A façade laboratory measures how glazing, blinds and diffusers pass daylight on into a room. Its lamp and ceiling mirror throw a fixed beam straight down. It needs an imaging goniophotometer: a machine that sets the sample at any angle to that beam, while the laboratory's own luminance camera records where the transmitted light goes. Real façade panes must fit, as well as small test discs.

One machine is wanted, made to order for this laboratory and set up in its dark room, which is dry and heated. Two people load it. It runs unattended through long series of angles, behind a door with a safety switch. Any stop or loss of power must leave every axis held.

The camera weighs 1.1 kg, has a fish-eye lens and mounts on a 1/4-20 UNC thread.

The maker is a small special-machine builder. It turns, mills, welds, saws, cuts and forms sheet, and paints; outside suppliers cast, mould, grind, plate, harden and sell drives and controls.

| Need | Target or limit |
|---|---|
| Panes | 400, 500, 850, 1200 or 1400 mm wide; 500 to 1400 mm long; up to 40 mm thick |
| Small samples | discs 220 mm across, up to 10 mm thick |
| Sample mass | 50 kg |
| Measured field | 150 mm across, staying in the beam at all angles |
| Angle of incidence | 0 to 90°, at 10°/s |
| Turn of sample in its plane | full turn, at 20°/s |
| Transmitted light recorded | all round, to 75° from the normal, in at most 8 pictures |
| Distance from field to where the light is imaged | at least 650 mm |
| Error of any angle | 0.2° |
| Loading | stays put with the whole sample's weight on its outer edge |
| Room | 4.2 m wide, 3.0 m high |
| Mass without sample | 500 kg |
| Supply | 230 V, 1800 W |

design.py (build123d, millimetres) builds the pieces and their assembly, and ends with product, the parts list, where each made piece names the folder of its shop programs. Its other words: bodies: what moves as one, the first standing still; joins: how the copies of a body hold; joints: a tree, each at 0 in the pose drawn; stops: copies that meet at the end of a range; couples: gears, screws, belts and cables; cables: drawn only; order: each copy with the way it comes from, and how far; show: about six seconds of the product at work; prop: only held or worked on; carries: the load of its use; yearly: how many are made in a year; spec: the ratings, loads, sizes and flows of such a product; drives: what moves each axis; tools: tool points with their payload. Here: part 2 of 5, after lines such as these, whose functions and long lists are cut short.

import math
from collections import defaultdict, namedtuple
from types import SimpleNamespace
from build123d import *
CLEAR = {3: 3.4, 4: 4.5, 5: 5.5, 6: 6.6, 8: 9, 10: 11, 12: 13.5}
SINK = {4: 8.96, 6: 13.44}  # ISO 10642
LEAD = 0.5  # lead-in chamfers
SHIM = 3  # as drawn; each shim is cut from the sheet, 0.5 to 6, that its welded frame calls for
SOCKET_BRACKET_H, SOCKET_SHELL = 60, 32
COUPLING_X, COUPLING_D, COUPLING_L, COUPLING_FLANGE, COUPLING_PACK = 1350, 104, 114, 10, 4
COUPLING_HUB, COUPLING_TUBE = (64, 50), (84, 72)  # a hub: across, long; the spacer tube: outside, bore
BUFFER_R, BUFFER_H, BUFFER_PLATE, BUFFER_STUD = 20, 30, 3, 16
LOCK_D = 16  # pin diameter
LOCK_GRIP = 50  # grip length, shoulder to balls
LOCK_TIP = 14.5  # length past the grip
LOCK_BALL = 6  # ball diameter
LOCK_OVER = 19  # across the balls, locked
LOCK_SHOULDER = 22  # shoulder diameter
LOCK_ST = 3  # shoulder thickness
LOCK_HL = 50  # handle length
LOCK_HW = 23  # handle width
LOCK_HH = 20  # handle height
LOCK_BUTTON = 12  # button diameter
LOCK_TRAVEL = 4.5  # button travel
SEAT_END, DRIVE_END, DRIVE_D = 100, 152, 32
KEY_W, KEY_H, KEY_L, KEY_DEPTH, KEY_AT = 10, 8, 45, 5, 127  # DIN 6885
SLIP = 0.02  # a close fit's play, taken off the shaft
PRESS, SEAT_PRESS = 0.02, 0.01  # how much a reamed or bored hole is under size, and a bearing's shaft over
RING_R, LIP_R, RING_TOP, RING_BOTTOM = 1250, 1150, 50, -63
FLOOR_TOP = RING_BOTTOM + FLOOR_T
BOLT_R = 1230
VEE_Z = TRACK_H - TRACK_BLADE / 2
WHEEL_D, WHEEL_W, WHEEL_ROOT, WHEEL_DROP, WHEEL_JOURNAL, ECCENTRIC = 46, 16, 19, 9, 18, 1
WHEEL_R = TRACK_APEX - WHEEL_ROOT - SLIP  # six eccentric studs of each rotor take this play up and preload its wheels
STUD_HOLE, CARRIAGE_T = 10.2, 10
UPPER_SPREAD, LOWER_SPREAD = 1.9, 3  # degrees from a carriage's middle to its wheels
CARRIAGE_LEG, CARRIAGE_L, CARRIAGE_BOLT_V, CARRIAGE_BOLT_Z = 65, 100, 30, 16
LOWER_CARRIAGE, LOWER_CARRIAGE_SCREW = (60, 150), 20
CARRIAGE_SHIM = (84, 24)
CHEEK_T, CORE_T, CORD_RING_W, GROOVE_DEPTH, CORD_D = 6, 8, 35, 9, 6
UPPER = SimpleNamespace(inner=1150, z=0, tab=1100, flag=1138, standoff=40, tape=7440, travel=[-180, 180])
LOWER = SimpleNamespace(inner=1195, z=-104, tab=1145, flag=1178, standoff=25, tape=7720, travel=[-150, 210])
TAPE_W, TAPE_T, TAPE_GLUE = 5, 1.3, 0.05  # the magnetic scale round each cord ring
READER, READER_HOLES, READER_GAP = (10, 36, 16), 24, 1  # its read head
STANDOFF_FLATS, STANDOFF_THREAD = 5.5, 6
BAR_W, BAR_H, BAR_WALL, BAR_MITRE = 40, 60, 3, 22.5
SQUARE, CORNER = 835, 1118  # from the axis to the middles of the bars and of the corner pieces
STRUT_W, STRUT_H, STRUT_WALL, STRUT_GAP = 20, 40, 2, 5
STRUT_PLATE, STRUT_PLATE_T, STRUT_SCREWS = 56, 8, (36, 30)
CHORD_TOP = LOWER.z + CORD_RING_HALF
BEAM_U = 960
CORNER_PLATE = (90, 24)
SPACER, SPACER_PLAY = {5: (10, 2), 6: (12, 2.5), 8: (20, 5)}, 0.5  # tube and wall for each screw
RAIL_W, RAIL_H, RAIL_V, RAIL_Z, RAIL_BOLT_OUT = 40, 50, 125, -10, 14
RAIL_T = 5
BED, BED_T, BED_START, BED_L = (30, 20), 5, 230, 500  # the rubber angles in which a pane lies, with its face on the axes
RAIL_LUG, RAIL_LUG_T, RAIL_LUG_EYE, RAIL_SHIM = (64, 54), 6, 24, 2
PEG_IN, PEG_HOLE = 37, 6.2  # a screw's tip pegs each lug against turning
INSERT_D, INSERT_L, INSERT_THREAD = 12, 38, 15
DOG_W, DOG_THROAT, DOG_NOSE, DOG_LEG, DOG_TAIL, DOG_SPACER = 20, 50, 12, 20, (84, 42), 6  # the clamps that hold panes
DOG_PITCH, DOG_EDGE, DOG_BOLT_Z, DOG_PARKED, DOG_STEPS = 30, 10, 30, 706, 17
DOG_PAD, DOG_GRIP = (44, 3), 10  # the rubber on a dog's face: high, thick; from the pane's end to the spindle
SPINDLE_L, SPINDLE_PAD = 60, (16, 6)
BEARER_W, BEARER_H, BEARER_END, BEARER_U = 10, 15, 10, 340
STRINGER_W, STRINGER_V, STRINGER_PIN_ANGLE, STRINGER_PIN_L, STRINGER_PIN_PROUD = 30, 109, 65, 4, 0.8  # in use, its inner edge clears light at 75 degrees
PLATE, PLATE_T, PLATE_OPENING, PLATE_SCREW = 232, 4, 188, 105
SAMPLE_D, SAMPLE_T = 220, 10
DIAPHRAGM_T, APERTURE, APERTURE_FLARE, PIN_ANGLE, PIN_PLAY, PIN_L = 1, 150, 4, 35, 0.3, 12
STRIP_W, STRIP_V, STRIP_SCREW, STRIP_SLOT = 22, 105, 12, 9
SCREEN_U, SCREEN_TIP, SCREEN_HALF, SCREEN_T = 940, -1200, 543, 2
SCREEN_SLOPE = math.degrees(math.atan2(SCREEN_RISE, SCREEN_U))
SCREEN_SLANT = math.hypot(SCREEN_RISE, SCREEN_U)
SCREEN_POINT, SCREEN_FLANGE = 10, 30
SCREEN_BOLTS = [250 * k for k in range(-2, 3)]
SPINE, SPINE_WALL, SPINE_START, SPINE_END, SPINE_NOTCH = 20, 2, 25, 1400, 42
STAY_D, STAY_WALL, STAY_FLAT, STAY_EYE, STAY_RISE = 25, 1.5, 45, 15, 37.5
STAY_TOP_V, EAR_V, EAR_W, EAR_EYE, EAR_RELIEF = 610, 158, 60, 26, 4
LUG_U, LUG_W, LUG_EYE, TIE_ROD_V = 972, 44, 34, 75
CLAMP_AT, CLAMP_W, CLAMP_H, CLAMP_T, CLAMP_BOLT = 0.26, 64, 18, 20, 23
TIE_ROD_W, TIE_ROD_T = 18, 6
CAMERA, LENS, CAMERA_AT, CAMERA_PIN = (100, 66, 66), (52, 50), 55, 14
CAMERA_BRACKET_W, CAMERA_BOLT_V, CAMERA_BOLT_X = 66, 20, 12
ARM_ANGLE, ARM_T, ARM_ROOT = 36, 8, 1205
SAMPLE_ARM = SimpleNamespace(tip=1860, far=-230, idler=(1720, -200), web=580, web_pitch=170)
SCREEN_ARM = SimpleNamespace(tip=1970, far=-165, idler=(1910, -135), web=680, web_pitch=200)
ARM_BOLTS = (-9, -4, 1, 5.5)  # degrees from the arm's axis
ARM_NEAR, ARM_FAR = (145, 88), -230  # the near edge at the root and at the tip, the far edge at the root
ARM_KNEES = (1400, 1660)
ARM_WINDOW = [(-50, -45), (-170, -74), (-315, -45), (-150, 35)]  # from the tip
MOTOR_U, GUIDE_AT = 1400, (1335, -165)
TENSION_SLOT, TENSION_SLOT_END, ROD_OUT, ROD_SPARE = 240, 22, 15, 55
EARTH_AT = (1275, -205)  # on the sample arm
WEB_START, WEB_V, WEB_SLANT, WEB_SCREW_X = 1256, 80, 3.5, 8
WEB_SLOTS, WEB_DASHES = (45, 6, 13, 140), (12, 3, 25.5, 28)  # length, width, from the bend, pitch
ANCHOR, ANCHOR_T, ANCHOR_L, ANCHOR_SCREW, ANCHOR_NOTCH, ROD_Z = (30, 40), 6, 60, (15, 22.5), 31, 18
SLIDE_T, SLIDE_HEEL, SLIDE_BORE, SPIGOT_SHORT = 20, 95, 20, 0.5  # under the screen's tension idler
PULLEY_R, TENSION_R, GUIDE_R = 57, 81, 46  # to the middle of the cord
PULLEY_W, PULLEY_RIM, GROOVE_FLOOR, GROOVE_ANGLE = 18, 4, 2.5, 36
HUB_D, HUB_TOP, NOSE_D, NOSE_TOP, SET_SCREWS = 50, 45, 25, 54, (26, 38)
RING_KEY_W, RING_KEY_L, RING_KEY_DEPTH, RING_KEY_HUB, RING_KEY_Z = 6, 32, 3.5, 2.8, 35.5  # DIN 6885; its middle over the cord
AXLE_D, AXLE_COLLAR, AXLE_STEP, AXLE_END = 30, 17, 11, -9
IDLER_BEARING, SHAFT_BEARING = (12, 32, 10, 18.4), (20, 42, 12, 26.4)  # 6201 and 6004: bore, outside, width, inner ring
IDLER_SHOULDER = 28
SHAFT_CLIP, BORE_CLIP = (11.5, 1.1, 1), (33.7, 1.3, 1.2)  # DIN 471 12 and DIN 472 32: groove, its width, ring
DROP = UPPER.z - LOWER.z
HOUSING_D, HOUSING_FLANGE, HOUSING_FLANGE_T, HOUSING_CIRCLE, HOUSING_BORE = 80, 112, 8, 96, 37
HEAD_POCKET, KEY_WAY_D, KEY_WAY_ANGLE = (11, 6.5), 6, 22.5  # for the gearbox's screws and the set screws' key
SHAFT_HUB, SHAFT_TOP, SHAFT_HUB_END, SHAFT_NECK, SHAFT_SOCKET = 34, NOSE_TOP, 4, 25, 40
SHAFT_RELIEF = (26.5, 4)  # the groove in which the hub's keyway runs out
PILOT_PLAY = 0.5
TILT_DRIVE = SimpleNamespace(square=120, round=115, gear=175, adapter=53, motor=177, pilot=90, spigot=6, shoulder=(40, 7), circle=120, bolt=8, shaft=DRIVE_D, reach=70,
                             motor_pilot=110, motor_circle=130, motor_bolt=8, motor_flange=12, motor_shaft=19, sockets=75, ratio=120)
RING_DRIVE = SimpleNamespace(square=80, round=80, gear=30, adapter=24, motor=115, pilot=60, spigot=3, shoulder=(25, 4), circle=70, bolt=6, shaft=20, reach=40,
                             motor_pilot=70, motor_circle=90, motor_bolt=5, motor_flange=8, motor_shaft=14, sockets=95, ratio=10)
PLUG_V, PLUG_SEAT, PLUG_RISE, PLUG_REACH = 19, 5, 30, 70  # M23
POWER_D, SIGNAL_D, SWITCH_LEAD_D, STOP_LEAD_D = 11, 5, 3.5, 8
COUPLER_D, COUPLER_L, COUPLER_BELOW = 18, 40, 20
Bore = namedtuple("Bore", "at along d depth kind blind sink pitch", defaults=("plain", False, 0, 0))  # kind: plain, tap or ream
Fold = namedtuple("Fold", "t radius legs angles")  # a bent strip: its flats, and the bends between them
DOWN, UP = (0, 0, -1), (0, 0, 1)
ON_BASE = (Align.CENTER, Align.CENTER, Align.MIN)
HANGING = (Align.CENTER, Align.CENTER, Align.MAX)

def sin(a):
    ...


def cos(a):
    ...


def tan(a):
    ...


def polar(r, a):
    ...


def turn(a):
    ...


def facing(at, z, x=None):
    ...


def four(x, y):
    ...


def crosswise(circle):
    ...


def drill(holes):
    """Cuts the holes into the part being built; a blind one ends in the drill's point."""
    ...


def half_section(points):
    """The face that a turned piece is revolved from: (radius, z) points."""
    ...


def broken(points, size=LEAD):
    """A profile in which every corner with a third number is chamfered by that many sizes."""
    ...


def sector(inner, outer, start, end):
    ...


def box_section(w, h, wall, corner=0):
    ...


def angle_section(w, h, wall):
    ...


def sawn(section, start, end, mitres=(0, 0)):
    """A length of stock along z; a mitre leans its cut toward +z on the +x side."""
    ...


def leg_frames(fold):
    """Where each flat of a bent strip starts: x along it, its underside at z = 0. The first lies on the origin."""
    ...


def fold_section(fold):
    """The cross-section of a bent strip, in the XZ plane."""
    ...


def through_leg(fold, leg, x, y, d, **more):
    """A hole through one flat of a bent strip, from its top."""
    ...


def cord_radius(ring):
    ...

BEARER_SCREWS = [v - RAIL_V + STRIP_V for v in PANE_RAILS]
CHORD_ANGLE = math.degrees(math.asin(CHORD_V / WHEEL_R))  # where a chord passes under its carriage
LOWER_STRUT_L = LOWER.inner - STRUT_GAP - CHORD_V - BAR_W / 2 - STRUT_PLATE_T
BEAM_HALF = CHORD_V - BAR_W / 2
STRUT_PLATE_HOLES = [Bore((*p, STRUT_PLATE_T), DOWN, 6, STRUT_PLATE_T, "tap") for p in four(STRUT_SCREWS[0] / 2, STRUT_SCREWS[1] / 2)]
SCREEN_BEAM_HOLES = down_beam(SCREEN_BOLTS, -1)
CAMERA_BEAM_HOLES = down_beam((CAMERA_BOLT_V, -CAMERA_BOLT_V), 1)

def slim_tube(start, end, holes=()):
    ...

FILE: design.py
def make_lower_strut():
    return slim_tube(0, LOWER_STRUT_L)


def make_screen_beam():
    return slim_tube(-BEAM_HALF, BEAM_HALF, SCREEN_BEAM_HOLES)


def make_camera_beam():
    return slim_tube(-BEAM_HALF, BEAM_HALF, CAMERA_BEAM_HOLES)


def spacer(screw, length):
    """It hangs under the face of the bar that it enters."""
    outside, wall = SPACER[screw]
    with BuildPart() as tube:
        Cylinder(outside / 2, length, align=HANGING)
        Hole(outside / 2 - wall)
    return tube.part


def make_bar_spacer():
    return spacer(6, BAR_W - BAR_WALL)


def make_corner_spacer():
    return spacer(8, BAR_W - BAR_WALL)


def make_beam_spacer():
    return spacer(5, STRUT_H - STRUT_WALL)


def make_dog_spacer():
    return spacer(6, DOG_SPACER)


def make_strut_plate():
    with BuildPart() as plate:
        with BuildSketch():
            RectangleRounded(STRUT_PLATE, BAR_H, 4)
        extrude(amount=STRUT_PLATE_T)
        drill(STRUT_PLATE_HOLES)
    return plate.part


CORNER_PLATE_HOLES = [Bore((s * CARRIAGE_BOLT_V, 0, STRUT_PLATE_T), DOWN, 8, STRUT_PLATE_T, "tap") for s in (1, -1)]


def make_corner_plate():
    """The loose steel nut of a carriage's two screws. At 20 N m each pulls 14.5 kN; its thread bears 38, and the spacer presses on the bar's wall with 62 MPa."""
    with BuildPart() as plate:
        with BuildSketch():
            RectangleRounded(*CORNER_PLATE, 4)
        extrude(amount=STRUT_PLATE_T)
        drill(CORNER_PLATE_HOLES)
    return plate.part


def stud_at(spread, side):
    return polar(WHEEL_R, side * spread)


# The upper carriage is an angle with its corner on z: x points in toward the rotor's axis, y up.
CARRIAGE_U, CARRIAGE_Z = CORNER - BAR_W / 2 - SHIM, FLOOR_TOP + VEE_Z + WHEEL_DROP
UPPER_CARRIAGE_HOLES = [Bore((CARRIAGE_U - stud_at(UPPER_SPREAD, s)[0], 0, stud_at(UPPER_SPREAD, s)[1]), (0, 1, 0), STUD_HOLE, CARRIAGE_T, sink=STUD_HOLE + 2 * LEAD) for s in (1, -1)] + [
    Bore((0, CARRIAGE_BOLT_Z - CARRIAGE_Z, s * CARRIAGE_BOLT_V), (1, 0, 0), CLEAR[8], CARRIAGE_T) for s in (1, -1)]
LOWER_CARRIAGE_HOLES = [Bore((stud_at(LOWER_SPREAD, s)[0] - WHEEL_R, stud_at(LOWER_SPREAD, s)[1], CARRIAGE_T), DOWN, STUD_HOLE, CARRIAGE_T) for s in (1, -1)] + [
    Bore((*polar(s * LOWER_CARRIAGE_SCREW, -CHORD_ANGLE), CARRIAGE_T), DOWN, 8, CARRIAGE_T, "tap") for s in (1, -1)]


def make_upper_carriage():
    with BuildPart() as carriage:
        add(sawn(angle_section(CARRIAGE_LEG, CARRIAGE_LEG, CARRIAGE_T), -CARRIAGE_L / 2, CARRIAGE_L / 2))
        drill(UPPER_CARRIAGE_HOLES)
    return carriage.part


def make_lower_carriage():
    with BuildPart() as carriage:
        with BuildSketch():
            RectangleRounded(*LOWER_CARRIAGE, 10)
        extrude(amount=CARRIAGE_T)
        drill(LOWER_CARRIAGE_HOLES)
    return carriage.part


def make_carriage_shim():
    """It sets an upper carriage's radius, or a lower one's height; its slots take the screws of either."""
    with BuildPart() as shim:
        with BuildSketch():
            RectangleRounded(*CARRIAGE_SHIM, 2)
            with Locations(*[(s * (CARRIAGE_BOLT_V + LOWER_CARRIAGE_SCREW) / 2, 0) for s in (1, -1)]):
                SlotCenterToCenter(CARRIAGE_BOLT_V - LOWER_CARRIAGE_SCREW, CLEAR[8], mode=Mode.SUBTRACT)
        extrude(amount=SHIM)
    return shim.part


def make_wheel():
    """The V-wheel hangs under its mounting face, z = 0."""
    top, bottom, depth = WHEEL_W / 2 - WHEEL_DROP - 0.05, -WHEEL_W / 2 - WHEEL_DROP + 0.05, WHEEL_D / 2 - WHEEL_ROOT
    with BuildPart() as wheel:
        revolve(half_section(broken([(WHEEL_JOURNAL / 2 + 0.03, bottom), (WHEEL_D / 2, bottom, 2), (WHEEL_D / 2, -WHEEL_DROP - depth), (WHEEL_ROOT, -WHEEL_DROP),
                                     (WHEEL_D / 2, depth - WHEEL_DROP), (WHEEL_D / 2, top, 2), (WHEEL_JOURNAL / 2 + 0.03, top)])), Axis.Z)
    return wheel.part


def make_wheel_stud(eccentric):
    """Where its shank stands off the wheel's axis, turning it sets the preload."""
    top, bottom, journal = WHEEL_W / 2 - WHEEL_DROP, -WHEEL_W / 2 - WHEEL_DROP, WHEEL_JOURNAL / 2
    with BuildPart() as stud:
        revolve(half_section([(0, 0), (journal + 2, 0), (journal + 2, top), (journal, top), (journal, bottom), (journal + 2, bottom), (journal + 2, bottom - 2), (0, bottom - 2)]), Axis.Z)
        with Locations((0, eccentric)):
            Cylinder(5, 21, align=ON_BASE)
        with BuildSketch(Plane.XY.offset(bottom - 2)):
            RegularPolygon(3, 6, major_radius=False)
        extrude(amount=5, mode=Mode.SUBTRACT)
    return stud.part


# ---------------------------------------------------------------- sample holder

RAIL_HALF = SQUARE - BAR_W / 2 - RAIL_SHIM - RAIL_LUG_T  # a rail drops in with 4 to spare at each of its places
RAIL_FACE = RAIL_Z + RAIL_T
# A strip is cut flat and sprung over the sample by its screws, at 2.2 N a mm: 33 N on this disc, 13 N on a sheet 1 thick.
STRIP_BEND, STRIP_RADIUS, STRIP_T, STRIP_FOOT, STRIP_CROWN = 8, 200, 1.2, 30, 124
STRIP_RAMP = (SAMPLE_T - RAIL_FACE - (2 * STRIP_RADIUS + STRIP_T) * (1 - cos(STRIP_BEND))) / sin(STRIP_BEND)
STRIP_FOLD = Fold(STRIP_T, STRIP_RADIUS, (STRIP_FOOT, STRIP_RAMP, STRIP_CROWN, STRIP_RAMP, STRIP_FOOT), (STRIP_BEND, -STRIP_BEND, -STRIP_BEND, STRIP_BEND))
STRIP_HALF = (leg_frames(STRIP_FOLD)[-1].position.X + STRIP_FOOT) / 2
# A dog slides on two screws by more than the pitch of the rail's holes, so that its face comes right up to any pane.
DOG_SLOT = DOG_TAIL[0] - 2 * DOG_EDGE
DOG_PLACES = [DOG_PARKED + DOG_EDGE + DOG_PITCH * (1 - k) for k in range(DOG_STEPS)]
RAIL_HOLES = [Bore((RAIL_V - STRIP_V, RAIL_T, s * u), (0, -1, 0), d, RAIL_T, "tap") for s in (1, -1) for u, d in ((PLATE_SCREW, 4), (STRIP_HALF - STRIP_SCREW, 5), (BEARER_U, 4))] + [
    Bore((0, DOG_BOLT_Z - RAIL_Z, s * u), (1, 0, 0), CLEAR[6], RAIL_T) for s in (1, -1) for u in DOG_PLACES]
SAMPLE_PINS = four(*polar(SAMPLE_D / 2 + PIN_PLAY + 2, PIN_ANGLE))  # set screws
PLATE_HOLES = [Bore((*p, PLATE_T), DOWN, 4, PLATE_T, "tap") for p in SAMPLE_PINS] + [Bore((*p, PLATE_T), DOWN, CLEAR[4], PLATE_T, sink=SINK[4]) for p in four(PLATE_SCREW, STRIP_V)]
RAIL_LUG_HOLES = [Bore((RAIL_LUG_EYE, 0, RAIL_LUG_T), DOWN, CLEAR[6], RAIL_LUG_T), Bore((RAIL_LUG_EYE - PEG_IN, 0, RAIL_LUG_T), DOWN, 6, RAIL_LUG_T, "tap")]
INSERT_HOLES = [Bore((0, 0, 0), UP, 6, INSERT_THREAD, "tap", True)]
DOG_TOP, DOG_REACH = DOG_THROAT + DOG_NOSE, DOG_PAD[1] + DOG_GRIP
DOG_HOLES = [Bore((DOG_REACH, DOG_TOP, DOG_W / 2), (0, -1, 0), 8, DOG_NOSE, "tap")]
STRINGER_PINS = [(s * u, v - STRINGER_V) for u, v in [polar(SAMPLE_D / 2 + PIN_PLAY + 2, STRINGER_PIN_ANGLE)] for s in (1, -1)]
STRINGER_HOLES = [Bore((*p, PLATE_T), DOWN, 4, PLATE_T, "tap") for p in STRINGER_PINS] + [Bore((s * BEARER_U, 0, PLATE_T), DOWN, CLEAR[4], PLATE_T, sink=SINK[4]) for s in (1, -1)]
BEARER_HOLES = [Bore((s * v, BEARER_H, 0), (0, -1, 0), CLEAR[4], BEARER_H) for s in (1, -1) for v in BEARER_SCREWS] + [
    Bore((s * STRINGER_V, BEARER_H + RAIL_T, 0), (0, -1, 0), 4, 8, "tap", True) for s in (1, -1)]


# Set for the disc, the rails' upright legs shade the beam from 48 degrees of tilt where it crosses them; for flatter light the sample is turned on its plate, so that the beam runs along them.
def make_rail():
    """With 490 N at their middles the two rails sag 1 mm; upright, with all of it on one, that one bears 125 MPa."""
    with BuildPart() as rail:
        add(sawn(angle_section(RAIL_W, RAIL_H, RAIL_T), -RAIL_HALF, RAIL_HALF))
        drill(RAIL_HOLES)
    return rail.part


def make_rail_lug():
    with BuildPart() as lug:
        with BuildSketch():
            RectangleRounded(*RAIL_LUG, 2)
        extrude(amount=RAIL_LUG_T)
        drill(RAIL_LUG_HOLES)
    return lug.part


def make_rail_shim():
    """It drops over a lug's screw and peg before they are tightened. Each place has its own marked pair, peeled to the frame's gap there."""
    with BuildPart() as shim:
        with BuildSketch():
            RectangleRounded(*RAIL_LUG, 2)
            with Locations(*[(hole.at[0], -RAIL_LUG[1] / 2) for hole in RAIL_LUG_HOLES]):
                SlotCenterToCenter(RAIL_LUG[1], CLEAR[6], rotation=90, mode=Mode.SUBTRACT)
        extrude(amount=RAIL_SHIM)
    return shim.part


def make_rail_insert():
    with BuildPart() as insert:
        Cylinder(INSERT_D / 2, INSERT_L, align=ON_BASE)
        drill(INSERT_HOLES)
    return insert.part


def dog_outline():
    tail, high = DOG_TAIL
    with BuildSketch() as outline:
        Polygon((-tail, 0), (0, 0), (0, DOG_THROAT), (DOG_REACH + DOG_EDGE, DOG_THROAT), (DOG_REACH + DOG_EDGE, DOG_TOP), (-DOG_LEG, DOG_TOP), (high - DOG_TOP - DOG_LEG, high), (-tail, high), align=None)
        fillet(outline.vertices().sort_by_distance((0, 0, 0))[1:], 2)
    return outline.sketch


def make_sample_dog():
    """Its rubber face stops a pane's end from the bed up. Its padded spindle holds down a pane up to 44 thick, 10 from that end: over the bed for any length from 500."""
    with BuildPart() as dog:
        extrude(dog_outline(), amount=DOG_W, dir=UP)
        with BuildSketch():
            with Locations((-DOG_TAIL[0] / 2, DOG_BOLT_Z)):
                SlotCenterToCenter(DOG_SLOT, CLEAR[6])
        extrude(amount=DOG_W, mode=Mode.SUBTRACT)
        drill(DOG_HOLES)
    return dog.part


def make_bearer():
    """With the rails set for a pane, two of these are screwed across under them, 260 from the aperture's edge: above all light that reaches the screen. Otherwise they hang under the side bars."""
    with BuildPart() as bearer:
        with BuildSketch():
            Rectangle(2 * (BEARER_SCREWS[-1] + BEARER_END), BEARER_H, align=(Align.CENTER, Align.MIN))
            Rectangle(PLATE, BEARER_H + RAIL_T, align=(Align.CENTER, Align.MIN))
        extrude(amount=BEARER_W / 2, both=True)
        drill(BEARER_HOLES)
    return bearer.part


def make_stringer():
    """Two of these lie from bearer to bearer in place of the sample plate, and no deeper; their pins centre the diaphragm under the pane. Otherwise they hang under the rail bars."""
    with BuildPart() as stringer:
        with BuildSketch():
            RectangleRounded(2 * (BEARER_U + BEARER_END), STRINGER_W, 3)
        extrude(amount=PLATE_T)
        drill(STRINGER_HOLES)
    return stringer.part


def make_sample_plate():
    with BuildPart() as plate:
        with BuildSketch():
            RectangleRounded(PLATE, PLATE, 3)
            Circle(PLATE_OPENING / 2, mode=Mode.SUBTRACT)
        extrude(amount=PLATE_T)
        drill(PLATE_HOLES)
    return plate.part


def make_diaphragm():
    """Its hole widens downward, so that its edge hides no light out to 75 degrees."""
    with BuildPart() as diaphragm:
        revolve(half_section([(APERTURE / 2 + APERTURE_FLARE, 0), (SAMPLE_D / 2, 0), (SAMPLE_D / 2, DIAPHRAGM_T), (APERTURE / 2, DIAPHRAGM_T)]), Axis.Z)
    return diaphragm.part


def make_sample():
    with BuildPart() as sample:
        Cylinder(SAMPLE_D / 2, SAMPLE_T, align=ON_BASE)
    return sample.part


def make_spring_strip():
    with BuildPart() as strip:
        extrude(fold_section(STRIP_FOLD), amount=STRIP_W / 2, both=True)
        with BuildSketch():
            with Locations((STRIP_SCREW, 0), (2 * STRIP_HALF - STRIP_SCREW, 0)):
                SlotOverall(STRIP_SLOT, CLEAR[5])  # the ends move out as the sample gets thinner
        extrude(amount=STRIP_T, mode=Mode.SUBTRACT)
    return strip.part


# ---------------------------------------------------------------- screen, stays and camera

# The screen's white face is its top; x runs from the tip up to the flange, which lies on the screen beam.
SCREEN_BEND_R = 3
SCREEN_SETBACK = (SCREEN_BEND_R + SCREEN_T) * tan(SCREEN_SLOPE / 2)
SCREEN_FOLD = Fold(SCREEN_T, SCREEN_BEND_R, (SCREEN_SLANT - SCREEN_SETBACK, SCREEN_FLANGE), (-SCREEN_SLOPE,))
SCREEN_HOLES = [through_leg(SCREEN_FOLD, 1, BEAM_U - SCREEN_U - SCREEN_SETBACK, v, CLEAR[5]) for v in SCREEN_BOLTS]
SCREEN_EDGE = [(0, SCREEN_POINT / 2), (SCREEN_FOLD.legs[0] - 10, SCREEN_HALF)]
SCREEN_AT = Pos(0, 0, SCREEN_TIP) * Rot(0, -SCREEN_SLOPE, 0) * Pos(0, 0, -SCREEN_T)

# Lugs and ears lie in one plane, which falls from the camera beam to the crossbar; the stays lie on it.
LUG_FOLD = Fold(4, 6, (24, LUG_EYE + 14), (-STAY_RISE,))
LUG_HOLES = [through_leg(LUG_FOLD, 1, LUG_EYE, 0, CLEAR[6])]
LUG_AT = Pos(-LUG_U, 0, CHORD_TOP - STRUT_H - LUG_FOLD.t)
STAY_PLANE = LUG_AT * leg_frames(LUG_FOLD)[1] * Pos(LUG_EYE, 0, LUG_FOLD.t)
CROSSBAR_FOLD = Fold(3, 3, (44, EAR_EYE + 14), (SCREEN_SLOPE + STAY_RISE,))
CROSSBAR_HOLES = [through_leg(CROSSBAR_FOLD, 1, EAR_EYE, s * EAR_V, CLEAR[6]) for s in (1, -1)]


def crossbar_at(along):
    return SCREEN_AT * Pos(along, 0, -CROSSBAR_FOLD.t) * turn(180)


def ear_at(along):
    """The middle between the ears' holes, seen from the stays' plane."""
    return (STAY_PLANE.inverse() * crossbar_at(along) * leg_frames(CROSSBAR_FOLD)[1] * Pos(EAR_EYE, 0, CROSSBAR_FOLD.t)).position


CROSSBAR_AT = ear_at(0).Z / (ear_at(0).Z - ear_at(1).Z)
STAY_RUN = ear_at(CROSSBAR_AT).X
STAY_L = math.hypot(STAY_RUN, STAY_TOP_V - EAR_V)
STAY_SPLAY = math.degrees(math.atan2(STAY_TOP_V - EAR_V, STAY_RUN))
CLAMP_EYE = (CLAMP_AT * STAY_RUN - CLAMP_BOLT * sin(STAY_SPLAY), STAY_TOP_V - CLAMP_AT * (STAY_TOP_V - EAR_V) - CLAMP_BOLT * cos(STAY_SPLAY))
TIE_SINK = TIE_ROD_T / 2 - STAY_WALL  # a tie rod's lug stands back, so that rod and stay have one middle plane
TIE_EYE = -TIE_SINK / tan(STAY_RISE)
TIE_ROD_L = math.hypot(CLAMP_EYE[0] - TIE_EYE, CLAMP_EYE[1] - TIE_ROD_V)
SPINE_NOTCH_AT = CROSSBAR_AT - (CROSSBAR_FOLD.legs[0] - EAR_RELIEF) / 2


def make_screen():
    (x0, y0), (x1, y1) = SCREEN_EDGE
    with BuildPart() as screen:
        extrude(fold_section(SCREEN_FOLD), amount=SCREEN_HALF, both=True)
        with BuildSketch():
            Polygon((x0, y0), (x1, y1), (x0, y1), align=None)
            mirror(about=Plane.XZ)
        extrude(amount=2 * SCREEN_T, both=True, mode=Mode.SUBTRACT)
        drill(SCREEN_HOLES)
    return screen.part


def make_spine():
    """It backs the screen down to the tip, and is notched over the crossbar."""
    with BuildPart() as spine:
        add(sawn(box_section(SPINE, SPINE, SPINE_WALL), SPINE_START, SPINE_END, (-45, 0)))
        with Locations((SPINE / 2, 0, SPINE_NOTCH_AT)):
            Box(2 * CROSSBAR_FOLD.t, 2 * SPINE, SPINE_NOTCH, mode=Mode.SUBTRACT)
    return spine.part


def make_crossbar():
    with BuildPart() as bar:
        extrude(fold_section(CROSSBAR_FOLD), amount=EAR_V + EAR_W / 2, both=True)
        with Locations((CROSSBAR_FOLD.legs[0] - EAR_RELIEF, 0, 0)):
            Box(EAR_W, 2 * EAR_V - EAR_W, 2 * EAR_W, align=(Align.MIN, Align.CENTER, Align.CENTER), mode=Mode.SUBTRACT)
        drill(CROSSBAR_HOLES)
    return bar.part


def make_stay_lug():
    with BuildPart() as lug:
        extrude(fold_section(LUG_FOLD), amount=LUG_W / 2, both=True)
        drill(LUG_HOLES)
    return lug.part


def make_stay():
    """A tube along z with both ends pressed flat across x; its eyes are at 0 and STAY_L."""
    wide, blend = math.pi * (STAY_D - STAY_WALL) / 2 + STAY_WALL, 1.2 * STAY_D
    neck = STAY_FLAT - STAY_EYE
    with BuildPart() as stay:
        with BuildSketch(Plane.XY.offset(-STAY_EYE)):
            SlotOverall(wide, 2 * STAY_WALL, rotation=90)
        extrude(amount=STAY_FLAT)
        for less, mode in ((0, Mode.ADD), (STAY_WALL, Mode.SUBTRACT)):
            with BuildSketch(Plane.XY.offset(neck)):
                SlotOverall(wide - 2 * less, max(2 * (STAY_WALL - less), 0.1), rotation=90)
            with BuildSketch(Plane.XY.offset(neck + blend)):
                SlotOverall(STAY_D - 2 * less + 0.02, STAY_D - 2 * less, rotation=90)
            loft(ruled=True, mode=mode)
        extrude(stay.faces().sort_by(Axis.Z)[-1], amount=STAY_L / 2 - neck - blend)
        drill([Bore((STAY_WALL, 0, 0), (-1, 0, 0), CLEAR[6], 2 * STAY_WALL)])
        mirror(about=Plane.XY.offset(STAY_L / 2))
    return stay.part


CLAMP_HOLES = [Bore((s * CLAMP_BOLT, CLAMP_H, CLAMP_T / 2), (0, -1, 0), CLEAR[6], CLAMP_H - TIE_ROD_T / 2) for s in (1, -1)]


def make_clamp_half():
    with BuildPart() as half:
        with BuildSketch() as outline:
            with Locations((0, TIE_ROD_T / 2)):
                Rectangle(CLAMP_W, CLAMP_H - TIE_ROD_T / 2, align=(Align.CENTER, Align.MIN))
            fillet(outline.vertices().group_by(Axis.Y)[-1], 3)
            Circle(STAY_D / 2, mode=Mode.SUBTRACT)
        extrude(amount=CLAMP_T)
        drill(CLAMP_HOLES)
    return half.part


def make_tie_rod():
    with BuildPart() as rod:
        with BuildSketch():
            with Locations((TIE_ROD_L / 2, 0)):
                SlotCenterToCenter(TIE_ROD_L, TIE_ROD_W)
            with Locations((0, 0), (TIE_ROD_L, 0)):
                Circle(CLEAR[6] / 2, mode=Mode.SUBTRACT)
        extrude(amount=TIE_ROD_T)
    return rod.part


CAMERA_FOLD = Fold(4, 6, (28, 90), (15,))
CAMERA_BRACKET_HOLES = [through_leg(CAMERA_FOLD, 0, CAMERA_BOLT_X, s * CAMERA_BOLT_V, CLEAR[5]) for s in (1, -1)] + [through_leg(CAMERA_FOLD, 1, CAMERA_AT, 0, 6.8)]
CAMERA_PIN_HOLE = [through_leg(CAMERA_FOLD, 1, CAMERA_AT - CAMERA_PIN, 0, 4 - PRESS, kind="ream")]
TRIPOD = Bore((0, 0, 0), DOWN, 6.35, 9, "tap", pitch=1.27)  # 1/4-20 UNC


def make_camera_bracket():
    with BuildPart() as bracket:
        extrude(fold_section(CAMERA_FOLD), amount=CAMERA_BRACKET_W / 2, both=True)
        drill(CAMERA_BRACKET_HOLES + CAMERA_PIN_HOLE)
    return bracket.part


def make_camera():
    """It hangs under its tripod thread and looks toward -x."""
    length, _, height = CAMERA
    with BuildPart() as camera:
        Box(*CAMERA, align=HANGING)
        fillet(camera.edges().filter_by(Axis.X), 5)
        with BuildSketch(Plane((-length / 2, 0, -height / 2), z_dir=(-1, 0, 0))):
            Circle(LENS[0] / 2)
        extrude(amount=LENS[1])
        with Locations(facing((-length / 2 - LENS[1], 0, -height / 2), (1, 0, 0))):
            Cone(LENS[0] / 2 - 3, LENS[0] / 2 - 9, 6, align=ON_BASE, mode=Mode.SUBTRACT)
        with Locations(facing((0, -CAMERA[1] / 2, -height / 2), (0, -1, 0))):  # the M12 socket and its plug
            Cylinder(7.5, 30, align=ON_BASE)
        drill([TRIPOD, Bore((-CAMERA_PIN, 0, 0), DOWN, 4.2, 6)])
    return camera.part


# ---------------------------------------------------------------- ring drives

WEB_FOLD = Fold(3, 3, (19, 32), (-90,))
GEARBOX_SCREWS = [(MOTOR_U + x, y) for x, y in crosswise(RING_DRIVE.circle)]  # the gearbox's flange puts them close to its spigot; they hold by friction, 3 kN against 0.4
HOUSING_SCREWS = [polar(HOUSING_CIRCLE / 2, 90 * k) for k in range(4)]

ANCHOR_HOLES = [Bore((ANCHOR_SCREW[0], 0, s * ANCHOR_SCREW[1]), (0, 1, 0), CLEAR[5], ANCHOR_T) for s in (1, -1)] + [Bore((0, RING_TOP - ROD_Z, 0), (1, 0, 0), CLEAR[8], ANCHOR_T)]


def web_holes(arm):
    return [through_leg(WEB_FOLD, 0, WEB_SCREW_X, arm.web_pitch * (k - 1.5), CLEAR[5]) for k in range(4)]


def web_places(arm):
    middle = WEB_START + arm.web / 2
    return [Pos(middle, WEB_V) * turn(90 - WEB_SLANT), Pos(middle, -WEB_V) * turn(-90)]


def web_bolts(arm):
    return [tuple((place * Pos(hole.at)).position)[:2] for place in web_places(arm) for hole in web_holes(arm)]


def anchor_bolts(arm):
    return [(arm.tip - ANCHOR_SCREW[0], arm.idler[1] + s * ANCHOR_SCREW[1]) for s in (1, -1)]


def arm_holes(arm):
    holes = [Bore((*p, 0), UP, CLEAR[6], ARM_T) for p in GEARBOX_SCREWS] + [Bore((*p, 0), UP, CLEAR[5], ARM_T) for p in web_bolts(arm) + anchor_bolts(arm)]
    if arm is SAMPLE_ARM:
        return holes + [Bore((*EARTH_AT, 0), UP, CLEAR[5], ARM_T)]
    return holes + [Bore((MOTOR_U + x, y, 0), UP, 6, ARM_T, "tap") for x, y in HOUSING_SCREWS]


def arm_plate(arm):
    near, far = [(math.sqrt(ARM_ROOT**2 - v**2), v) for v in (ARM_NEAR[0], ARM_FAR)]
    knees = [(ARM_KNEES[0], ARM_FAR), (ARM_KNEES[1], arm.far)] if arm.far != ARM_FAR else []
    with BuildPart() as plate:
        with BuildSketch() as outline:
            with BuildLine():
                Polyline(far, *knees, (arm.tip, arm.far), (arm.tip, ARM_NEAR[1]), near)
                ThreePointArc(near, (ARM_ROOT, 0), far)
            make_face()
            Polygon(*[(arm.tip + u, v) for u, v in ARM_WINDOW], align=None, mode=Mode.SUBTRACT)
            fillet(outline.vertices(), 6)
            with Locations((MOTOR_U, 0)):
                Circle((RING_DRIVE.pilot + PILOT_PLAY) / 2, mode=Mode.SUBTRACT)
            with Locations(GUIDE_AT):
                Circle(CLEAR[10] / 2, mode=Mode.SUBTRACT)
            with Locations((arm.tip - TENSION_SLOT_END - TENSION_SLOT / 2, arm.idler[1])):
                SlotCenterToCenter(TENSION_SLOT, CLEAR[10], mode=Mode.SUBTRACT)
            with Locations(*[polar(BOLT_R, a) for a in ARM_BOLTS]):
                Circle(CLEAR[8] / 2, mode=Mode.SUBTRACT)
        extrude(amount=ARM_T)
        drill(arm_holes(arm))
    return plate.part


def make_sample_arm():
    return arm_plate(SAMPLE_ARM)


def make_screen_arm():
    return arm_plate(SCREEN_ARM)


def web_slots(arm):
    """The perforations of a web, on its hanging flat."""
    with BuildSketch() as slots:
        for length, width, below, pitch in (WEB_SLOTS, WEB_DASHES):
            with Locations((below, 0)):
                with GridLocations(0, pitch, 1, (arm.web - length - 40) // pitch + 1):
                    Rectangle(width, length)
    return slots.sketch


def arm_web(arm):
    with BuildPart() as web:
        extrude(fold_section(WEB_FOLD), amount=arm.web / 2, both=True)
        extrude(leg_frames(WEB_FOLD)[1] * web_slots(arm), amount=WEB_FOLD.t, both=True, mode=Mode.SUBTRACT)
        drill(web_holes(arm))
    return web.part


def make_sample_web():
    return arm_web(SAMPLE_ARM)


def make_screen_web():
    return arm_web(SCREEN_ARM)


def make_rod_anchor():
    """Its steel foot is notched, so that the idler's axle can run to the end of its slot. The rod's 500 N bend it with 120 MPa."""
    with BuildPart() as anchor:
        add(sawn(angle_section(*ANCHOR, ANCHOR_T), -ANCHOR_L / 2, ANCHOR_L / 2))
        with BuildSketch(Plane.XZ):
            with Locations((TENSION_SLOT_END + ANCHOR[0] / 2, 0)):
                SlotCenterToCenter(ANCHOR[0], ANCHOR_NOTCH)
        extrude(amount=-ANCHOR_T, mode=Mode.SUBTRACT)
        drill(ANCHOR_HOLES)
    return anchor.part


def vee_groove(radius):
    """The groove whose flanks hold the cord's middle at that radius, from -z to +z."""
    apex, slope = radius - CORD_D / 2 / sin(GROOVE_ANGLE / 2), tan(GROOVE_ANGLE / 2)
    floor, mouth = apex + GROOVE_FLOOR / 2 / slope, (radius + PULLEY_RIM - apex) * slope
    return [(radius + PULLEY_RIM, -mouth), (floor, -GROOVE_FLOOR / 2), (floor, GROOVE_FLOOR / 2), (radius + PULLEY_RIM, mouth)]


def pulley_rim():
    bore, rim, half = RING_DRIVE.shaft / 2, PULLEY_R + PULLEY_RIM, PULLEY_W / 2
    return broken([(bore, -half), (rim, -half, 1), *vee_groove(PULLEY_R), (rim, half, 1), (HUB_D / 2, half), (HUB_D / 2, HUB_TOP, 2), (NOSE_D / 2, HUB_TOP), (NOSE_D / 2, NOSE_TOP), (bore, NOSE_TOP, 1)])


# A key drives each hub. It is pushed up against the shoulder of the gearbox's shaft, or against the bearing, and its set screws keep it there.
PULLEY_HOLES = [Bore((0, HUB_D / 2, z), (0, -1, 0), 6, (HUB_D - RING_DRIVE.shaft) / 2 + 2, "tap") for z in SET_SCREWS]
PULLEY_KEYWAY = RING_DRIVE.shaft / 2 + RING_KEY_HUB


def make_drive_pulley():
    with BuildPart() as pulley:
        revolve(half_section(pulley_rim()), Axis.Z)
        Box(PULLEY_KEYWAY, RING_KEY_W + SLIP, 2 * NOSE_TOP, align=(Align.MIN, Align.CENTER, Align.CENTER), mode=Mode.SUBTRACT)
        drill(PULLEY_HOLES)
    return pulley.part


def idler_rim(radius):
    seat, rim, half, width = (IDLER_BEARING[1] - PRESS) / 2, radius + PULLEY_RIM, PULLEY_W / 2, IDLER_BEARING[2] / 2
    return broken([(seat, -half, 1), (rim, -half, 1), *vee_groove(radius), (rim, half, 1), (IDLER_SHOULDER / 2, half), (IDLER_SHOULDER / 2, width), (seat, width),
                   (seat, -width), (BORE_CLIP[0] / 2, -width), (BORE_CLIP[0] / 2, -width - BORE_CLIP[1]), (seat, -width - BORE_CLIP[1])])


def idler(radius):
    with BuildPart() as wheel:
        revolve(half_section(idler_rim(radius)), Axis.Z)
    return wheel.part


def make_tension_idler():
    return idler(TENSION_R)


def make_guide_idler():
    return idler(GUIDE_R)


def axle_rim(drop, spigot=False):
    """An idler's axle, with the cord's plane at z = 0. A spigot ends just short of its slide's top, so that the screw draws the shoulder up."""
    seat, width, top, neck = (IDLER_BEARING[0] + SEAT_PRESS) / 2, IDLER_BEARING[2] / 2, RING_TOP + drop, (SLIDE_BORE - SLIP) / 2
    end = [(AXLE_D / 2, top - SLIDE_T, 1), (neck, top - SLIDE_T), (neck, top - SPIGOT_SHORT, 1), (0, top - SPIGOT_SHORT)] if spigot else [(AXLE_D / 2, top, 1), (0, top)]
    return broken([(0, AXLE_END), (seat, AXLE_END, 1), (seat, -width - SHAFT_CLIP[1]), (SHAFT_CLIP[0] / 2, -width - SHAFT_CLIP[1]), (SHAFT_CLIP[0] / 2, -width), (seat, -width), (seat, width),
                   (AXLE_COLLAR / 2, width), (AXLE_COLLAR / 2, AXLE_STEP), (AXLE_D / 2, AXLE_STEP, 1), *end])


def axle_holes(drop, spigot=False):
    """For its screw, and for the tensioning rod, which the screen's guide idler does without."""
    screw, rod = Bore((0, 0, RING_TOP + drop - spigot * SPIGOT_SHORT), DOWN, 10, 18, "tap", True), Bore((AXLE_D / 2, 0, ROD_Z + drop), (-1, 0, 0), 8, AXLE_D, "tap")
    return [screw, rod] if spigot or not drop else [screw]


def axle(drop, spigot=False):
    with BuildPart() as pin:
        revolve(half_section(axle_rim(drop, spigot)), Axis.Z)
        drill(axle_holes(drop, spigot))
    return pin.part


def make_short_axle():
    return axle(0)


def make_long_axle():
    return axle(DROP)


def make_tension_axle():
    return axle(DROP, True)


SLIDE_HOLES = [Bore((0, 0, -SLIDE_T), UP, SLIDE_BORE, SLIDE_T, "ream", sink=SLIDE_BORE + 2 * LEAD), Bore((-SLIDE_HEEL, 0, 0), DOWN, 10, SLIDE_T, "tap")]


def make_idler_slide():
    """The screen cord pulls with 320 N, 154 under the arm. The slide's heel takes that moment, so that the axle cannot cock when the screws are eased: the rod pulls 420 to 500 N."""
    with BuildPart() as slide:
        with BuildSketch():
            with Locations((-SLIDE_HEEL / 2, 0)):
                SlotCenterToCenter(SLIDE_HEEL, AXLE_D)
        extrude(amount=-SLIDE_T)
        drill(SLIDE_HOLES)
    return slide.part


# The screen drive's shaft and housing keep the ring's own heights.
HOUSING_END = NOSE_TOP - DROP
SHAFT_SHOULDER, SHAFT_END = HOUSING_END + SHAFT_BEARING[2], LOWER.z
SHAFT_SEAT = SHAFT_BEARING[0] + SEAT_PRESS
# The pulley's key lies in a milled keyway. The gearbox's key is shut in by a keyway inside the hub, whose wall stays whole.
SHAFT_KEYWAY, SHAFT_FLOOR = (LOWER.z + RING_KEY_Z, RING_DRIVE.shaft / 2 - RING_KEY_DEPTH), SHAFT_TOP - SHAFT_SOCKET  # its middle and its floor; the floor of the hub's bore
SHAFT_RIM = broken([(0, SHAFT_END), ((RING_DRIVE.shaft - SLIP) / 2, SHAFT_END, 2), ((RING_DRIVE.shaft - SLIP) / 2, HOUSING_END - 1), (SHAFT_SEAT / 2, HOUSING_END),
                    (SHAFT_SEAT / 2, SHAFT_SHOULDER), (SHAFT_NECK / 2, SHAFT_SHOULDER), (SHAFT_NECK / 2, SHAFT_HUB_END), (SHAFT_HUB / 2, SHAFT_HUB_END, 1),
                    (SHAFT_HUB / 2, SHAFT_TOP, 1), (RING_DRIVE.shaft / 2, SHAFT_TOP, 1), (RING_DRIVE.shaft / 2, SHAFT_FLOOR + SHAFT_RELIEF[1]),
                    (SHAFT_RELIEF[0] / 2, SHAFT_FLOOR + SHAFT_RELIEF[1]), (SHAFT_RELIEF[0] / 2, SHAFT_FLOOR), (0, SHAFT_FLOOR)])
SHAFT_HOLES = [Bore((0, SHAFT_HUB / 2, z), (0, -1, 0), 6, (SHAFT_HUB - RING_DRIVE.shaft) / 2 + 2, "tap") for z in SET_SCREWS]
# The housing has no pilot: its bearing centres it on the shaft before its screws are tightened.
HOUSING_SEAT = SHAFT_BEARING[1] - PRESS
HOUSING_RIM = broken([(HOUSING_SEAT / 2, HOUSING_END, 1), (HOUSING_D / 2, HOUSING_END, 4), (HOUSING_D / 2, RING_TOP - HOUSING_FLANGE_T), (HOUSING_FLANGE / 2, RING_TOP - HOUSING_FLANGE_T, 1),
                      (HOUSING_FLANGE / 2, RING_TOP, 1), (HOUSING_BORE / 2, RING_TOP),
                      (HOUSING_BORE / 2, SHAFT_SHOULDER), (HOUSING_SEAT / 2, SHAFT_SHOULDER)])
HOUSING_HOLES = [Bore((*p, RING_TOP), DOWN, CLEAR[6], HOUSING_FLANGE_T) for p in HOUSING_SCREWS] + [Bore((*p, RING_TOP), DOWN, *HEAD_POCKET, blind=True) for p in crosswise(RING_DRIVE.circle)] + [
    Bore((*polar(HOUSING_D / 2, KEY_WAY_ANGLE), z), (*polar(-1, KEY_WAY_ANGLE), 0), KEY_WAY_D, (HOUSING_D - HOUSING_BORE) / 2 + 1) for z in SET_SCREWS]


def make_drive_shaft():
    with BuildPart() as shaft:
        revolve(half_section(SHAFT_RIM), Axis.Z)
        with BuildSketch(Plane((SHAFT_KEYWAY[1], 0, SHAFT_KEYWAY[0]), x_dir=UP, z_dir=(1, 0, 0))):
            SlotOverall(RING_KEY_L, RING_KEY_W + SLIP)
        extrude(amount=RING_KEY_DEPTH, mode=Mode.SUBTRACT)
        with Locations((0, 0, SHAFT_FLOOR)):
            Box(PULLEY_KEYWAY, RING_KEY_W + SLIP, SHAFT_SOCKET, align=(Align.MIN, Align.CENTER, Align.MIN), mode=Mode.SUBTRACT)
        drill(SHAFT_HOLES)
    return shaft.part


def make_shaft_housing():
    with BuildPart() as housing:
        revolve(half_section(HOUSING_RIM), Axis.Z)
        drill(HOUSING_HOLES)
    return housing.part


def cord(ring, arm):
    """An endless cord round the rotor, the guide idler, the tension idler and the drive pulley; a negative radius turns the other way."""
    wheels = [(Vector(0, 0), cord_radius(ring)), (Vector(*GUIDE_AT), -GUIDE_R), (Vector(*arm.idler), TENSION_R), (Vector(MOTOR_U, 0), -PULLEY_R)]
    spans = []
    for (a, ra), (b, rb) in zip(wheels, wheels[1:] + wheels[:1]):
        heading = math.degrees(math.atan2((b - a).Y, (b - a).X) + math.asin((ra - rb) / (b - a).length))
        right = Vector(sin(heading), -cos(heading))
        spans.append((a + right * ra, b + right * rb))
    with BuildPart() as loop:
        with BuildLine() as path:
            for (a, b), (c, _) in zip(spans, spans[1:] + spans[:1]):
                Line(a, b)
                TangentArc(b, c, tangent=b - a)
        with BuildSketch(Plane(spans[0][0], x_dir=UP, z_dir=spans[0][1] - spans[0][0])):
            Circle(CORD_D / 2)
        sweep(path=path.wire())
    return loop.part


def make_sample_cord():
    return cord(UPPER, SAMPLE_ARM)


def make_screen_cord():
    return cord(LOWER, SCREEN_ARM)


# ---------------------------------------------------------------- bought units

RUN = 0.05  # the play drawn inside a bought unit


def gearbox_holes(drive):
    return [Bore((*p, 0), UP, drive.bolt, 14, "tap") for p in crosswise(drive.circle)]


def adapter_holes(drive):
    return [Bore((*p, drive.gear + drive.adapter), DOWN, drive.motor_bolt, 2 * drive.motor_bolt + 5, "tap") for p in crosswise(drive.motor_circle)]


def make_gearbox_case(drive):
    """Its shaft points to -z; the planets are not drawn."""
    with BuildPart() as case:
        revolve(half_section(broken([(drive.shaft / 2 + RUN, -drive.spigot), (drive.pilot / 2 - SLIP, -drive.spigot, 1), (drive.pilot / 2 - SLIP, 0), (drive.round / 2, 0), (drive.round / 2, drive.gear),
                                     (drive.shaft + RUN, drive.gear), (drive.shaft + RUN, drive.gear / 2), (drive.shaft / 2 + RUN, drive.gear / 2)])), Axis.Z)
        if drive.circle > drive.round:
            with BuildSketch():
                RectangleRounded(drive.square, drive.square, 8)
                Circle(drive.pilot / 2, mode=Mode.SUBTRACT)
            extrude(amount=15)
        drill(gearbox_holes(drive))
    return case.part


def clamp_screw(drive):
    return facing((4, -0.72 * drive.motor_shaft, drive.gear + drive.adapter / 2 - 2), (1, 0, 0))


def make_gearbox_adapter(drive):
    top = drive.gear + drive.adapter
    with BuildPart() as adapter:
        with BuildSketch(Plane.XY.offset(drive.gear)):
            RectangleRounded(drive.square, drive.square, 6)
            Circle(drive.motor_shaft + RUN, mode=Mode.SUBTRACT)
        extrude(amount=drive.adapter)
        with Locations((0, 0, top)):
            Cylinder(drive.motor_pilot / 2, 4, align=HANGING, mode=Mode.SUBTRACT)
        with Locations(clamp_screw(drive)):  # the key's way to the clamp screw
            Cylinder(4, drive.square, align=ON_BASE, mode=Mode.SUBTRACT)
        drill(adapter_holes(drive))
    return adapter.part


def make_gearbox_output(drive):
    """The planet carrier and its shaft, with its key on the tilt drive and a keyway on the ring drives."""
    shaft, (collar, proud) = (drive.shaft - SLIP) / 2, drive.shoulder
    with BuildPart() as output:
        revolve(half_section(broken([(0, -drive.reach), (shaft, -drive.reach, 2), (shaft, -proud), (collar / 2, -proud), (collar / 2, -drive.spigot - RUN), (shaft, -drive.spigot - RUN),
                                     (shaft, drive.gear / 2 + RUN), (drive.shaft, drive.gear / 2 + RUN), (drive.shaft, drive.gear - RUN), (0, drive.gear - RUN)])), Axis.Z)
        if drive is TILT_DRIVE:
            with BuildSketch(Plane((drive.shaft / 2 - KEY_DEPTH, 0, 6 + KEY_L / 2 - drive.reach), x_dir=UP, z_dir=(1, 0, 0))):
                SlotOverall(KEY_L, KEY_W)
            extrude(amount=KEY_H)
        else:
            with BuildSketch(Plane((drive.shaft / 2 - RING_KEY_DEPTH, 0, RING_KEY_Z - RING_TOP - ARM_T), x_dir=UP, z_dir=(1, 0, 0))):
                SlotOverall(RING_KEY_L, RING_KEY_W + SLIP)
            extrude(amount=RING_KEY_DEPTH, mode=Mode.SUBTRACT)
    return output.part


def make_gearbox_input(drive):
    """The sun's slit hub, which its own screw clamps on the motor's shaft."""
    with BuildPart() as hub:
        with BuildSketch(Plane.XY.offset(drive.gear + RUN)):
            Circle(drive.motor_shaft)
            Circle(drive.motor_shaft / 2, mode=Mode.SUBTRACT)
            Rectangle(1.5, drive.motor_shaft, align=(Align.CENTER, Align.MAX), mode=Mode.SUBTRACT)
        extrude(amount=drive.adapter - 5)
        with Locations(clamp_screw(drive)):
            Cylinder(3.75, drive.motor_shaft, align=ON_BASE, mode=Mode.SUBTRACT)
            Cylinder(2.75, 3, align=ON_BASE)
            Cylinder(1.5, 8, align=HANGING)
    return hub.part


def motor_sockets(drive):
    return [(drive.square / 2, s * PLUG_V, drive.sockets) for s in (1, -1)]


def make_motor_case(drive):
    """Stator, brake and encoder in their housing, with a 6-pole M23 socket for power and a 12-pole one for feedback."""
    relief, shaft = drive.motor_circle / 2 * cos(45) - drive.motor_bolt, drive.motor_shaft / 2 + RUN
    with BuildPart() as case:
        with BuildSketch():
            RectangleRounded(drive.square, drive.square, 6)
            with Locations(*crosswise(drive.motor_circle)):
                Circle(CLEAR[drive.motor_bolt] / 2, mode=Mode.SUBTRACT)
        extrude(amount=drive.motor_flange)
        with BuildSketch(Plane.XY.offset(drive.motor_flange)):
            Rectangle(drive.square, drive.square)
            with Locations(*four(relief + drive.square / 2, relief + drive.square / 2)):
                RectangleRounded(drive.square, drive.square, drive.motor_bolt, mode=Mode.SUBTRACT)
        extrude(amount=drive.motor - drive.motor_flange)
        chamfer(case.faces().sort_by(Axis.Z)[-1].edges(), 1.5)
        Cylinder(drive.motor_pilot / 2 - SLIP, 3, align=HANGING)
        revolve(half_section([(0, -3), (shaft, -3), (shaft, 20), (drive.square / 4, 20), (drive.square / 4, drive.motor * 0.55), (shaft, drive.motor * 0.55), (shaft, drive.motor - 15), (0, drive.motor - 15)]), Axis.Z, mode=Mode.SUBTRACT)
        with Locations(*[facing((x - 2, y, z), (1, 0, 0)) for x, y, z in motor_sockets(drive)]):
            Cylinder(13, 2 + PLUG_SEAT, align=ON_BASE)
            Cylinder(11.5, 2 + PLUG_SEAT + 10, align=ON_BASE)
    return case.part


def make_motor_rotor(drive):
    shaft, stack = drive.motor_shaft / 2, drive.square / 4 - 0.5
    with BuildPart() as rotor:
        revolve(half_section(broken([(0, 2 - drive.adapter), (shaft, 2 - drive.adapter, 1), (shaft, 20 + RUN), (stack, 20 + RUN), (stack, drive.motor * 0.55 - RUN), (shaft, drive.motor * 0.55 - RUN),
                                     (shaft, drive.motor - 16), (0, drive.motor - 16)])), Axis.Z)
    return rotor.part


def make_plug():
    """An angled M23 plug: its nut stands on z = 0 and its lead leaves along +x."""
    with BuildPart() as plug:
        Cylinder(14, 16, align=ON_BASE)
        Cylinder(11, PLUG_RISE + 13, align=ON_BASE)
        with Locations(facing((0, 0, PLUG_RISE), (1, 0, 0))):
            Cylinder(10, PLUG_REACH - 30, align=ON_BASE)
            Cylinder(8, PLUG_REACH, align=ON_BASE)
        with BuildSketch(Plane((PLUG_REACH - 36, 0, PLUG_RISE), z_dir=(1, 0, 0))):
            RegularPolygon(12, 6, major_radius=False)
        extrude(amount=22)
        Cylinder(11.5, 11, align=ON_BASE, mode=Mode.SUBTRACT)
    return plug.part


def make_socket(thread, barrel, poles, key):
    """A keyed panel socket that screws in from the front; its back shell covers the contacts and grips the lead."""
    with BuildPart() as socket:
        with BuildSketch():
            RegularPolygon(thread / 2 + 2, 6, major_radius=False)
        extrude(amount=5)
        Cylinder(thread / 2, 10, align=HANGING)
        Cylinder(thread / 2 - 1.5, SOCKET_SHELL, align=HANGING)
        Cylinder(barrel / 2, 20, align=ON_BASE)
        with BuildSketch(Plane.XY.offset(20)):
            Circle(barrel / 2 - 2)
            with Locations(polar(barrel / 2 - 2, key)):
                Circle(1, mode=Mode.SUBTRACT)
            with PolarLocations(barrel / 4.5, poles, key + 180 / poles):
                Circle(barrel / poles / 2.5, mode=Mode.SUBTRACT)
        extrude(amount=-10, mode=Mode.SUBTRACT)
    return socket.part


def make_coupling():
    """Its keyed clamp hubs point inward, inside the spacer tube, so that the two packs of steel discs stand at its ends, 90 apart."""
    hub, tube, bore, rim = COUPLING_HUB[0] / 2, COUPLING_TUBE[0] / 2, COUPLING_TUBE[1] / 2, COUPLING_D / 2
    pack, spacer, body = COUPLING_FLANGE, COUPLING_FLANGE + COUPLING_PACK, 2 * COUPLING_FLANGE + COUPLING_PACK
    half = [(bore, spacer), (hub, spacer), (hub, COUPLING_HUB[1]), (DRIVE_D / 2, COUPLING_HUB[1]), (DRIVE_D / 2, 0, 1), (rim, 0, 2), (rim, pack), (rim - 3, pack), (rim - 3, spacer), (rim, spacer), (rim, body, 2), (tube, body)]
    with BuildPart() as coupling:
        revolve(half_section(broken([*half, *[(r, COUPLING_L - z, *edge) for r, z, *edge in half[::-1]]])), Axis.Z)
        Box(KEY_W + SLIP, DRIVE_D / 2 + 3.3, COUPLING_L, align=(Align.CENTER, Align.MIN, Align.MIN), mode=Mode.SUBTRACT)
        with Locations(*[facing((10, -23, z), (1, 0, 0)) for z in (38, COUPLING_L - 38)]):  # the clamp screws, and the key's ways through the tube
            Cylinder(7.5, tube, align=ON_BASE, mode=Mode.SUBTRACT)
            Cylinder(6.5, 8, align=ON_BASE)
    return coupling.part


def make_key(length, width, height):
    with BuildPart() as key:
        with BuildSketch():
            SlotOverall(length, width)
        extrude(amount=height)
        chamfer(key.faces().sort_by(Axis.Z)[0].edges() + key.faces().sort_by(Axis.Z)[-1].edges(), width / 20)
    return key.part


def make_buffer():
    with BuildPart() as buffer:
        with Locations((0, 0, BUFFER_H - BUFFER_R)):
            Sphere(BUFFER_R, arc_size1=0, align=ON_BASE)
            Cylinder(BUFFER_R, BUFFER_H - BUFFER_R - BUFFER_PLATE, align=HANGING)
    return buffer.part


def make_buffer_stud():
    with BuildPart() as stud:
        revolve(half_section([*shank(8, BUFFER_STUD), (4, 0), (BUFFER_R, 0), (BUFFER_R, BUFFER_PLATE), (0, BUFFER_PLATE)]), Axis.Z)
    return stud.part


def make_lock_pin():
    up, down = (Align.CENTER, Align.CENTER, Align.MIN), (Align.CENTER, Align.CENTER, Align.MAX)
    with BuildPart() as pin:
        Cylinder(LOCK_D / 2, LOCK_GRIP + LOCK_TIP, align=down)
        chamfer(pin.edges().sort_by(Axis.Z)[0], 0.15 * LOCK_D)
        Cylinder(LOCK_SHOULDER / 2, LOCK_ST, align=up)
        Cylinder(LOCK_D / 2, LOCK_ST + LOCK_HH / 2, align=up)  # the stem, fast in the handle
        side = LOCK_OVER / 2 - LOCK_BALL / 2
        with Locations((side, 0, -LOCK_GRIP - LOCK_BALL / 2), (-side, 0, -LOCK_GRIP - LOCK_BALL / 2)):
            Sphere(LOCK_BALL / 2)
    return pin.part


def make_lock_handle():
    with BuildPart() as handle:
        with BuildSketch(Plane.XY.offset(LOCK_ST)):
            RectangleRounded(LOCK_HL, LOCK_HW, LOCK_HW / 2 - 0.01)
        extrude(amount=LOCK_HH)
        fillet(handle.faces().sort_by(Axis.Z)[-1].edges() + handle.faces().sort_by(Axis.Z)[0].edges(), 1.5)
        with Locations((0, 0, LOCK_ST)):
            Cylinder(LOCK_D / 2, LOCK_HH, mode=Mode.SUBTRACT)
        with Locations((0, 0, LOCK_ST + LOCK_HH)):  # the button's pocket
            Cylinder(LOCK_BUTTON / 2 + 0.15, 2 * (LOCK_TRAVEL + 2.2), mode=Mode.SUBTRACT)
    return handle.part


def make_lock_button():
    with BuildPart() as button:
        with Locations((0, 0, LOCK_ST + LOCK_HH - 2)):
            Cylinder(LOCK_BUTTON / 2, LOCK_TRAVEL + 3, align=(Align.CENTER, Align.CENTER, Align.MIN))
        fillet(button.edges().sort_by(Axis.Z)[-1], 0.6)
    return button.part


def make_spindle():
    """It stands on its pad, whose face is at z = 0."""
    return socket_screw([(0, SPINDLE_PAD[1]), (4, SPINDLE_PAD[1]), (4, SPINDLE_PAD[1] + SPINDLE_L - 0.6), (3.4, SPINDLE_PAD[1] + SPINDLE_L), (0, SPINDLE_PAD[1] + SPINDLE_L)], 4, 5)


def make_spindle_pad():
    with BuildPart() as pad:
        Cylinder(SPINDLE_PAD[0] / 2, SPINDLE_PAD[1], align=ON_BASE)
        fillet(pad.edges().group_by(Axis.Z)[-1], 2)
    return pad.part


def make_dog_pad():
    with BuildPart() as pad:
        Box(DOG_PAD[1], DOG_W, DOG_PAD[0], align=(Align.MIN, Align.CENTER, Align.MIN))
    return pad.part


def make_bed():
    with BuildPart() as bed:
        extrude(angle_section(*BED, BED_T), amount=BED_L / 2, both=True)
    return bed.part


# A scale is an open strip. The gap between its ends, 10 to 13 wide, takes up the ring's error in girth, and comes under the read head only at the two ends of the rotor's travel.
# The head therefore never crosses it, and reads to 0.8 degrees from each end; there the motor's encoder counts on, and 1 % of creep costs 0.01 degrees.
# The screen's six positions lie 30 degrees from the ends, the sample's azimuths 6 at least. The length of a degree on each scale is measured once, on the machine.
def make_tape(ring):
    """The gap lies on +x."""
    inner = ring.inner + CORD_RING_W + TAPE_GLUE
    gap = 360 - math.degrees(ring.tape / (inner + TAPE_T / 2))
    with BuildPart() as tape:
        extrude(sector(inner, inner + TAPE_T, gap / 2, 360 - gap / 2), amount=TAPE_W / 2, both=True)
    return tape.part


def make_reader():
    """It reads toward -x; its slots set the gap."""
    with BuildPart() as reader:
        with BuildSketch():
            RectangleRounded(*READER[:2], 1)
            with Locations(*[(0, s * READER_HOLES / 2) for s in (1, -1)]):
                SlotCenterToCenter(1.6, CLEAR[3], mode=Mode.SUBTRACT)
        extrude(amount=READER[2])
    return reader.part


def make_standoff(length):
    with BuildPart() as standoff:
        with BuildSketch():
            RegularPolygon(STANDOFF_FLATS / 2, 6, major_radius=False, rotation=30)
        extrude(amount=length)
        with Locations((0, 0, length)):
            Hole(1.5, STANDOFF_THREAD)
        Cylinder(1.5, STANDOFF_THREAD, align=HANGING)
    return standoff.part


def make_coupler():
    """A plug and a socket, screwed together in the run of a lead."""
    with BuildPart() as coupler:
        revolve(half_section(broken([(SIGNAL_D / 2, 0), (COUPLER_D / 2, 0, 6), (COUPLER_D / 2, COUPLER_L / 2 - 1), (COUPLER_D / 2 - 1, COUPLER_L / 2), (COUPLER_D / 2, COUPLER_L / 2 + 1),
                                     (COUPLER_D / 2, COUPLER_L, 6), (SIGNAL_D / 2, COUPLER_L)])), Axis.Z)
    return coupler.part
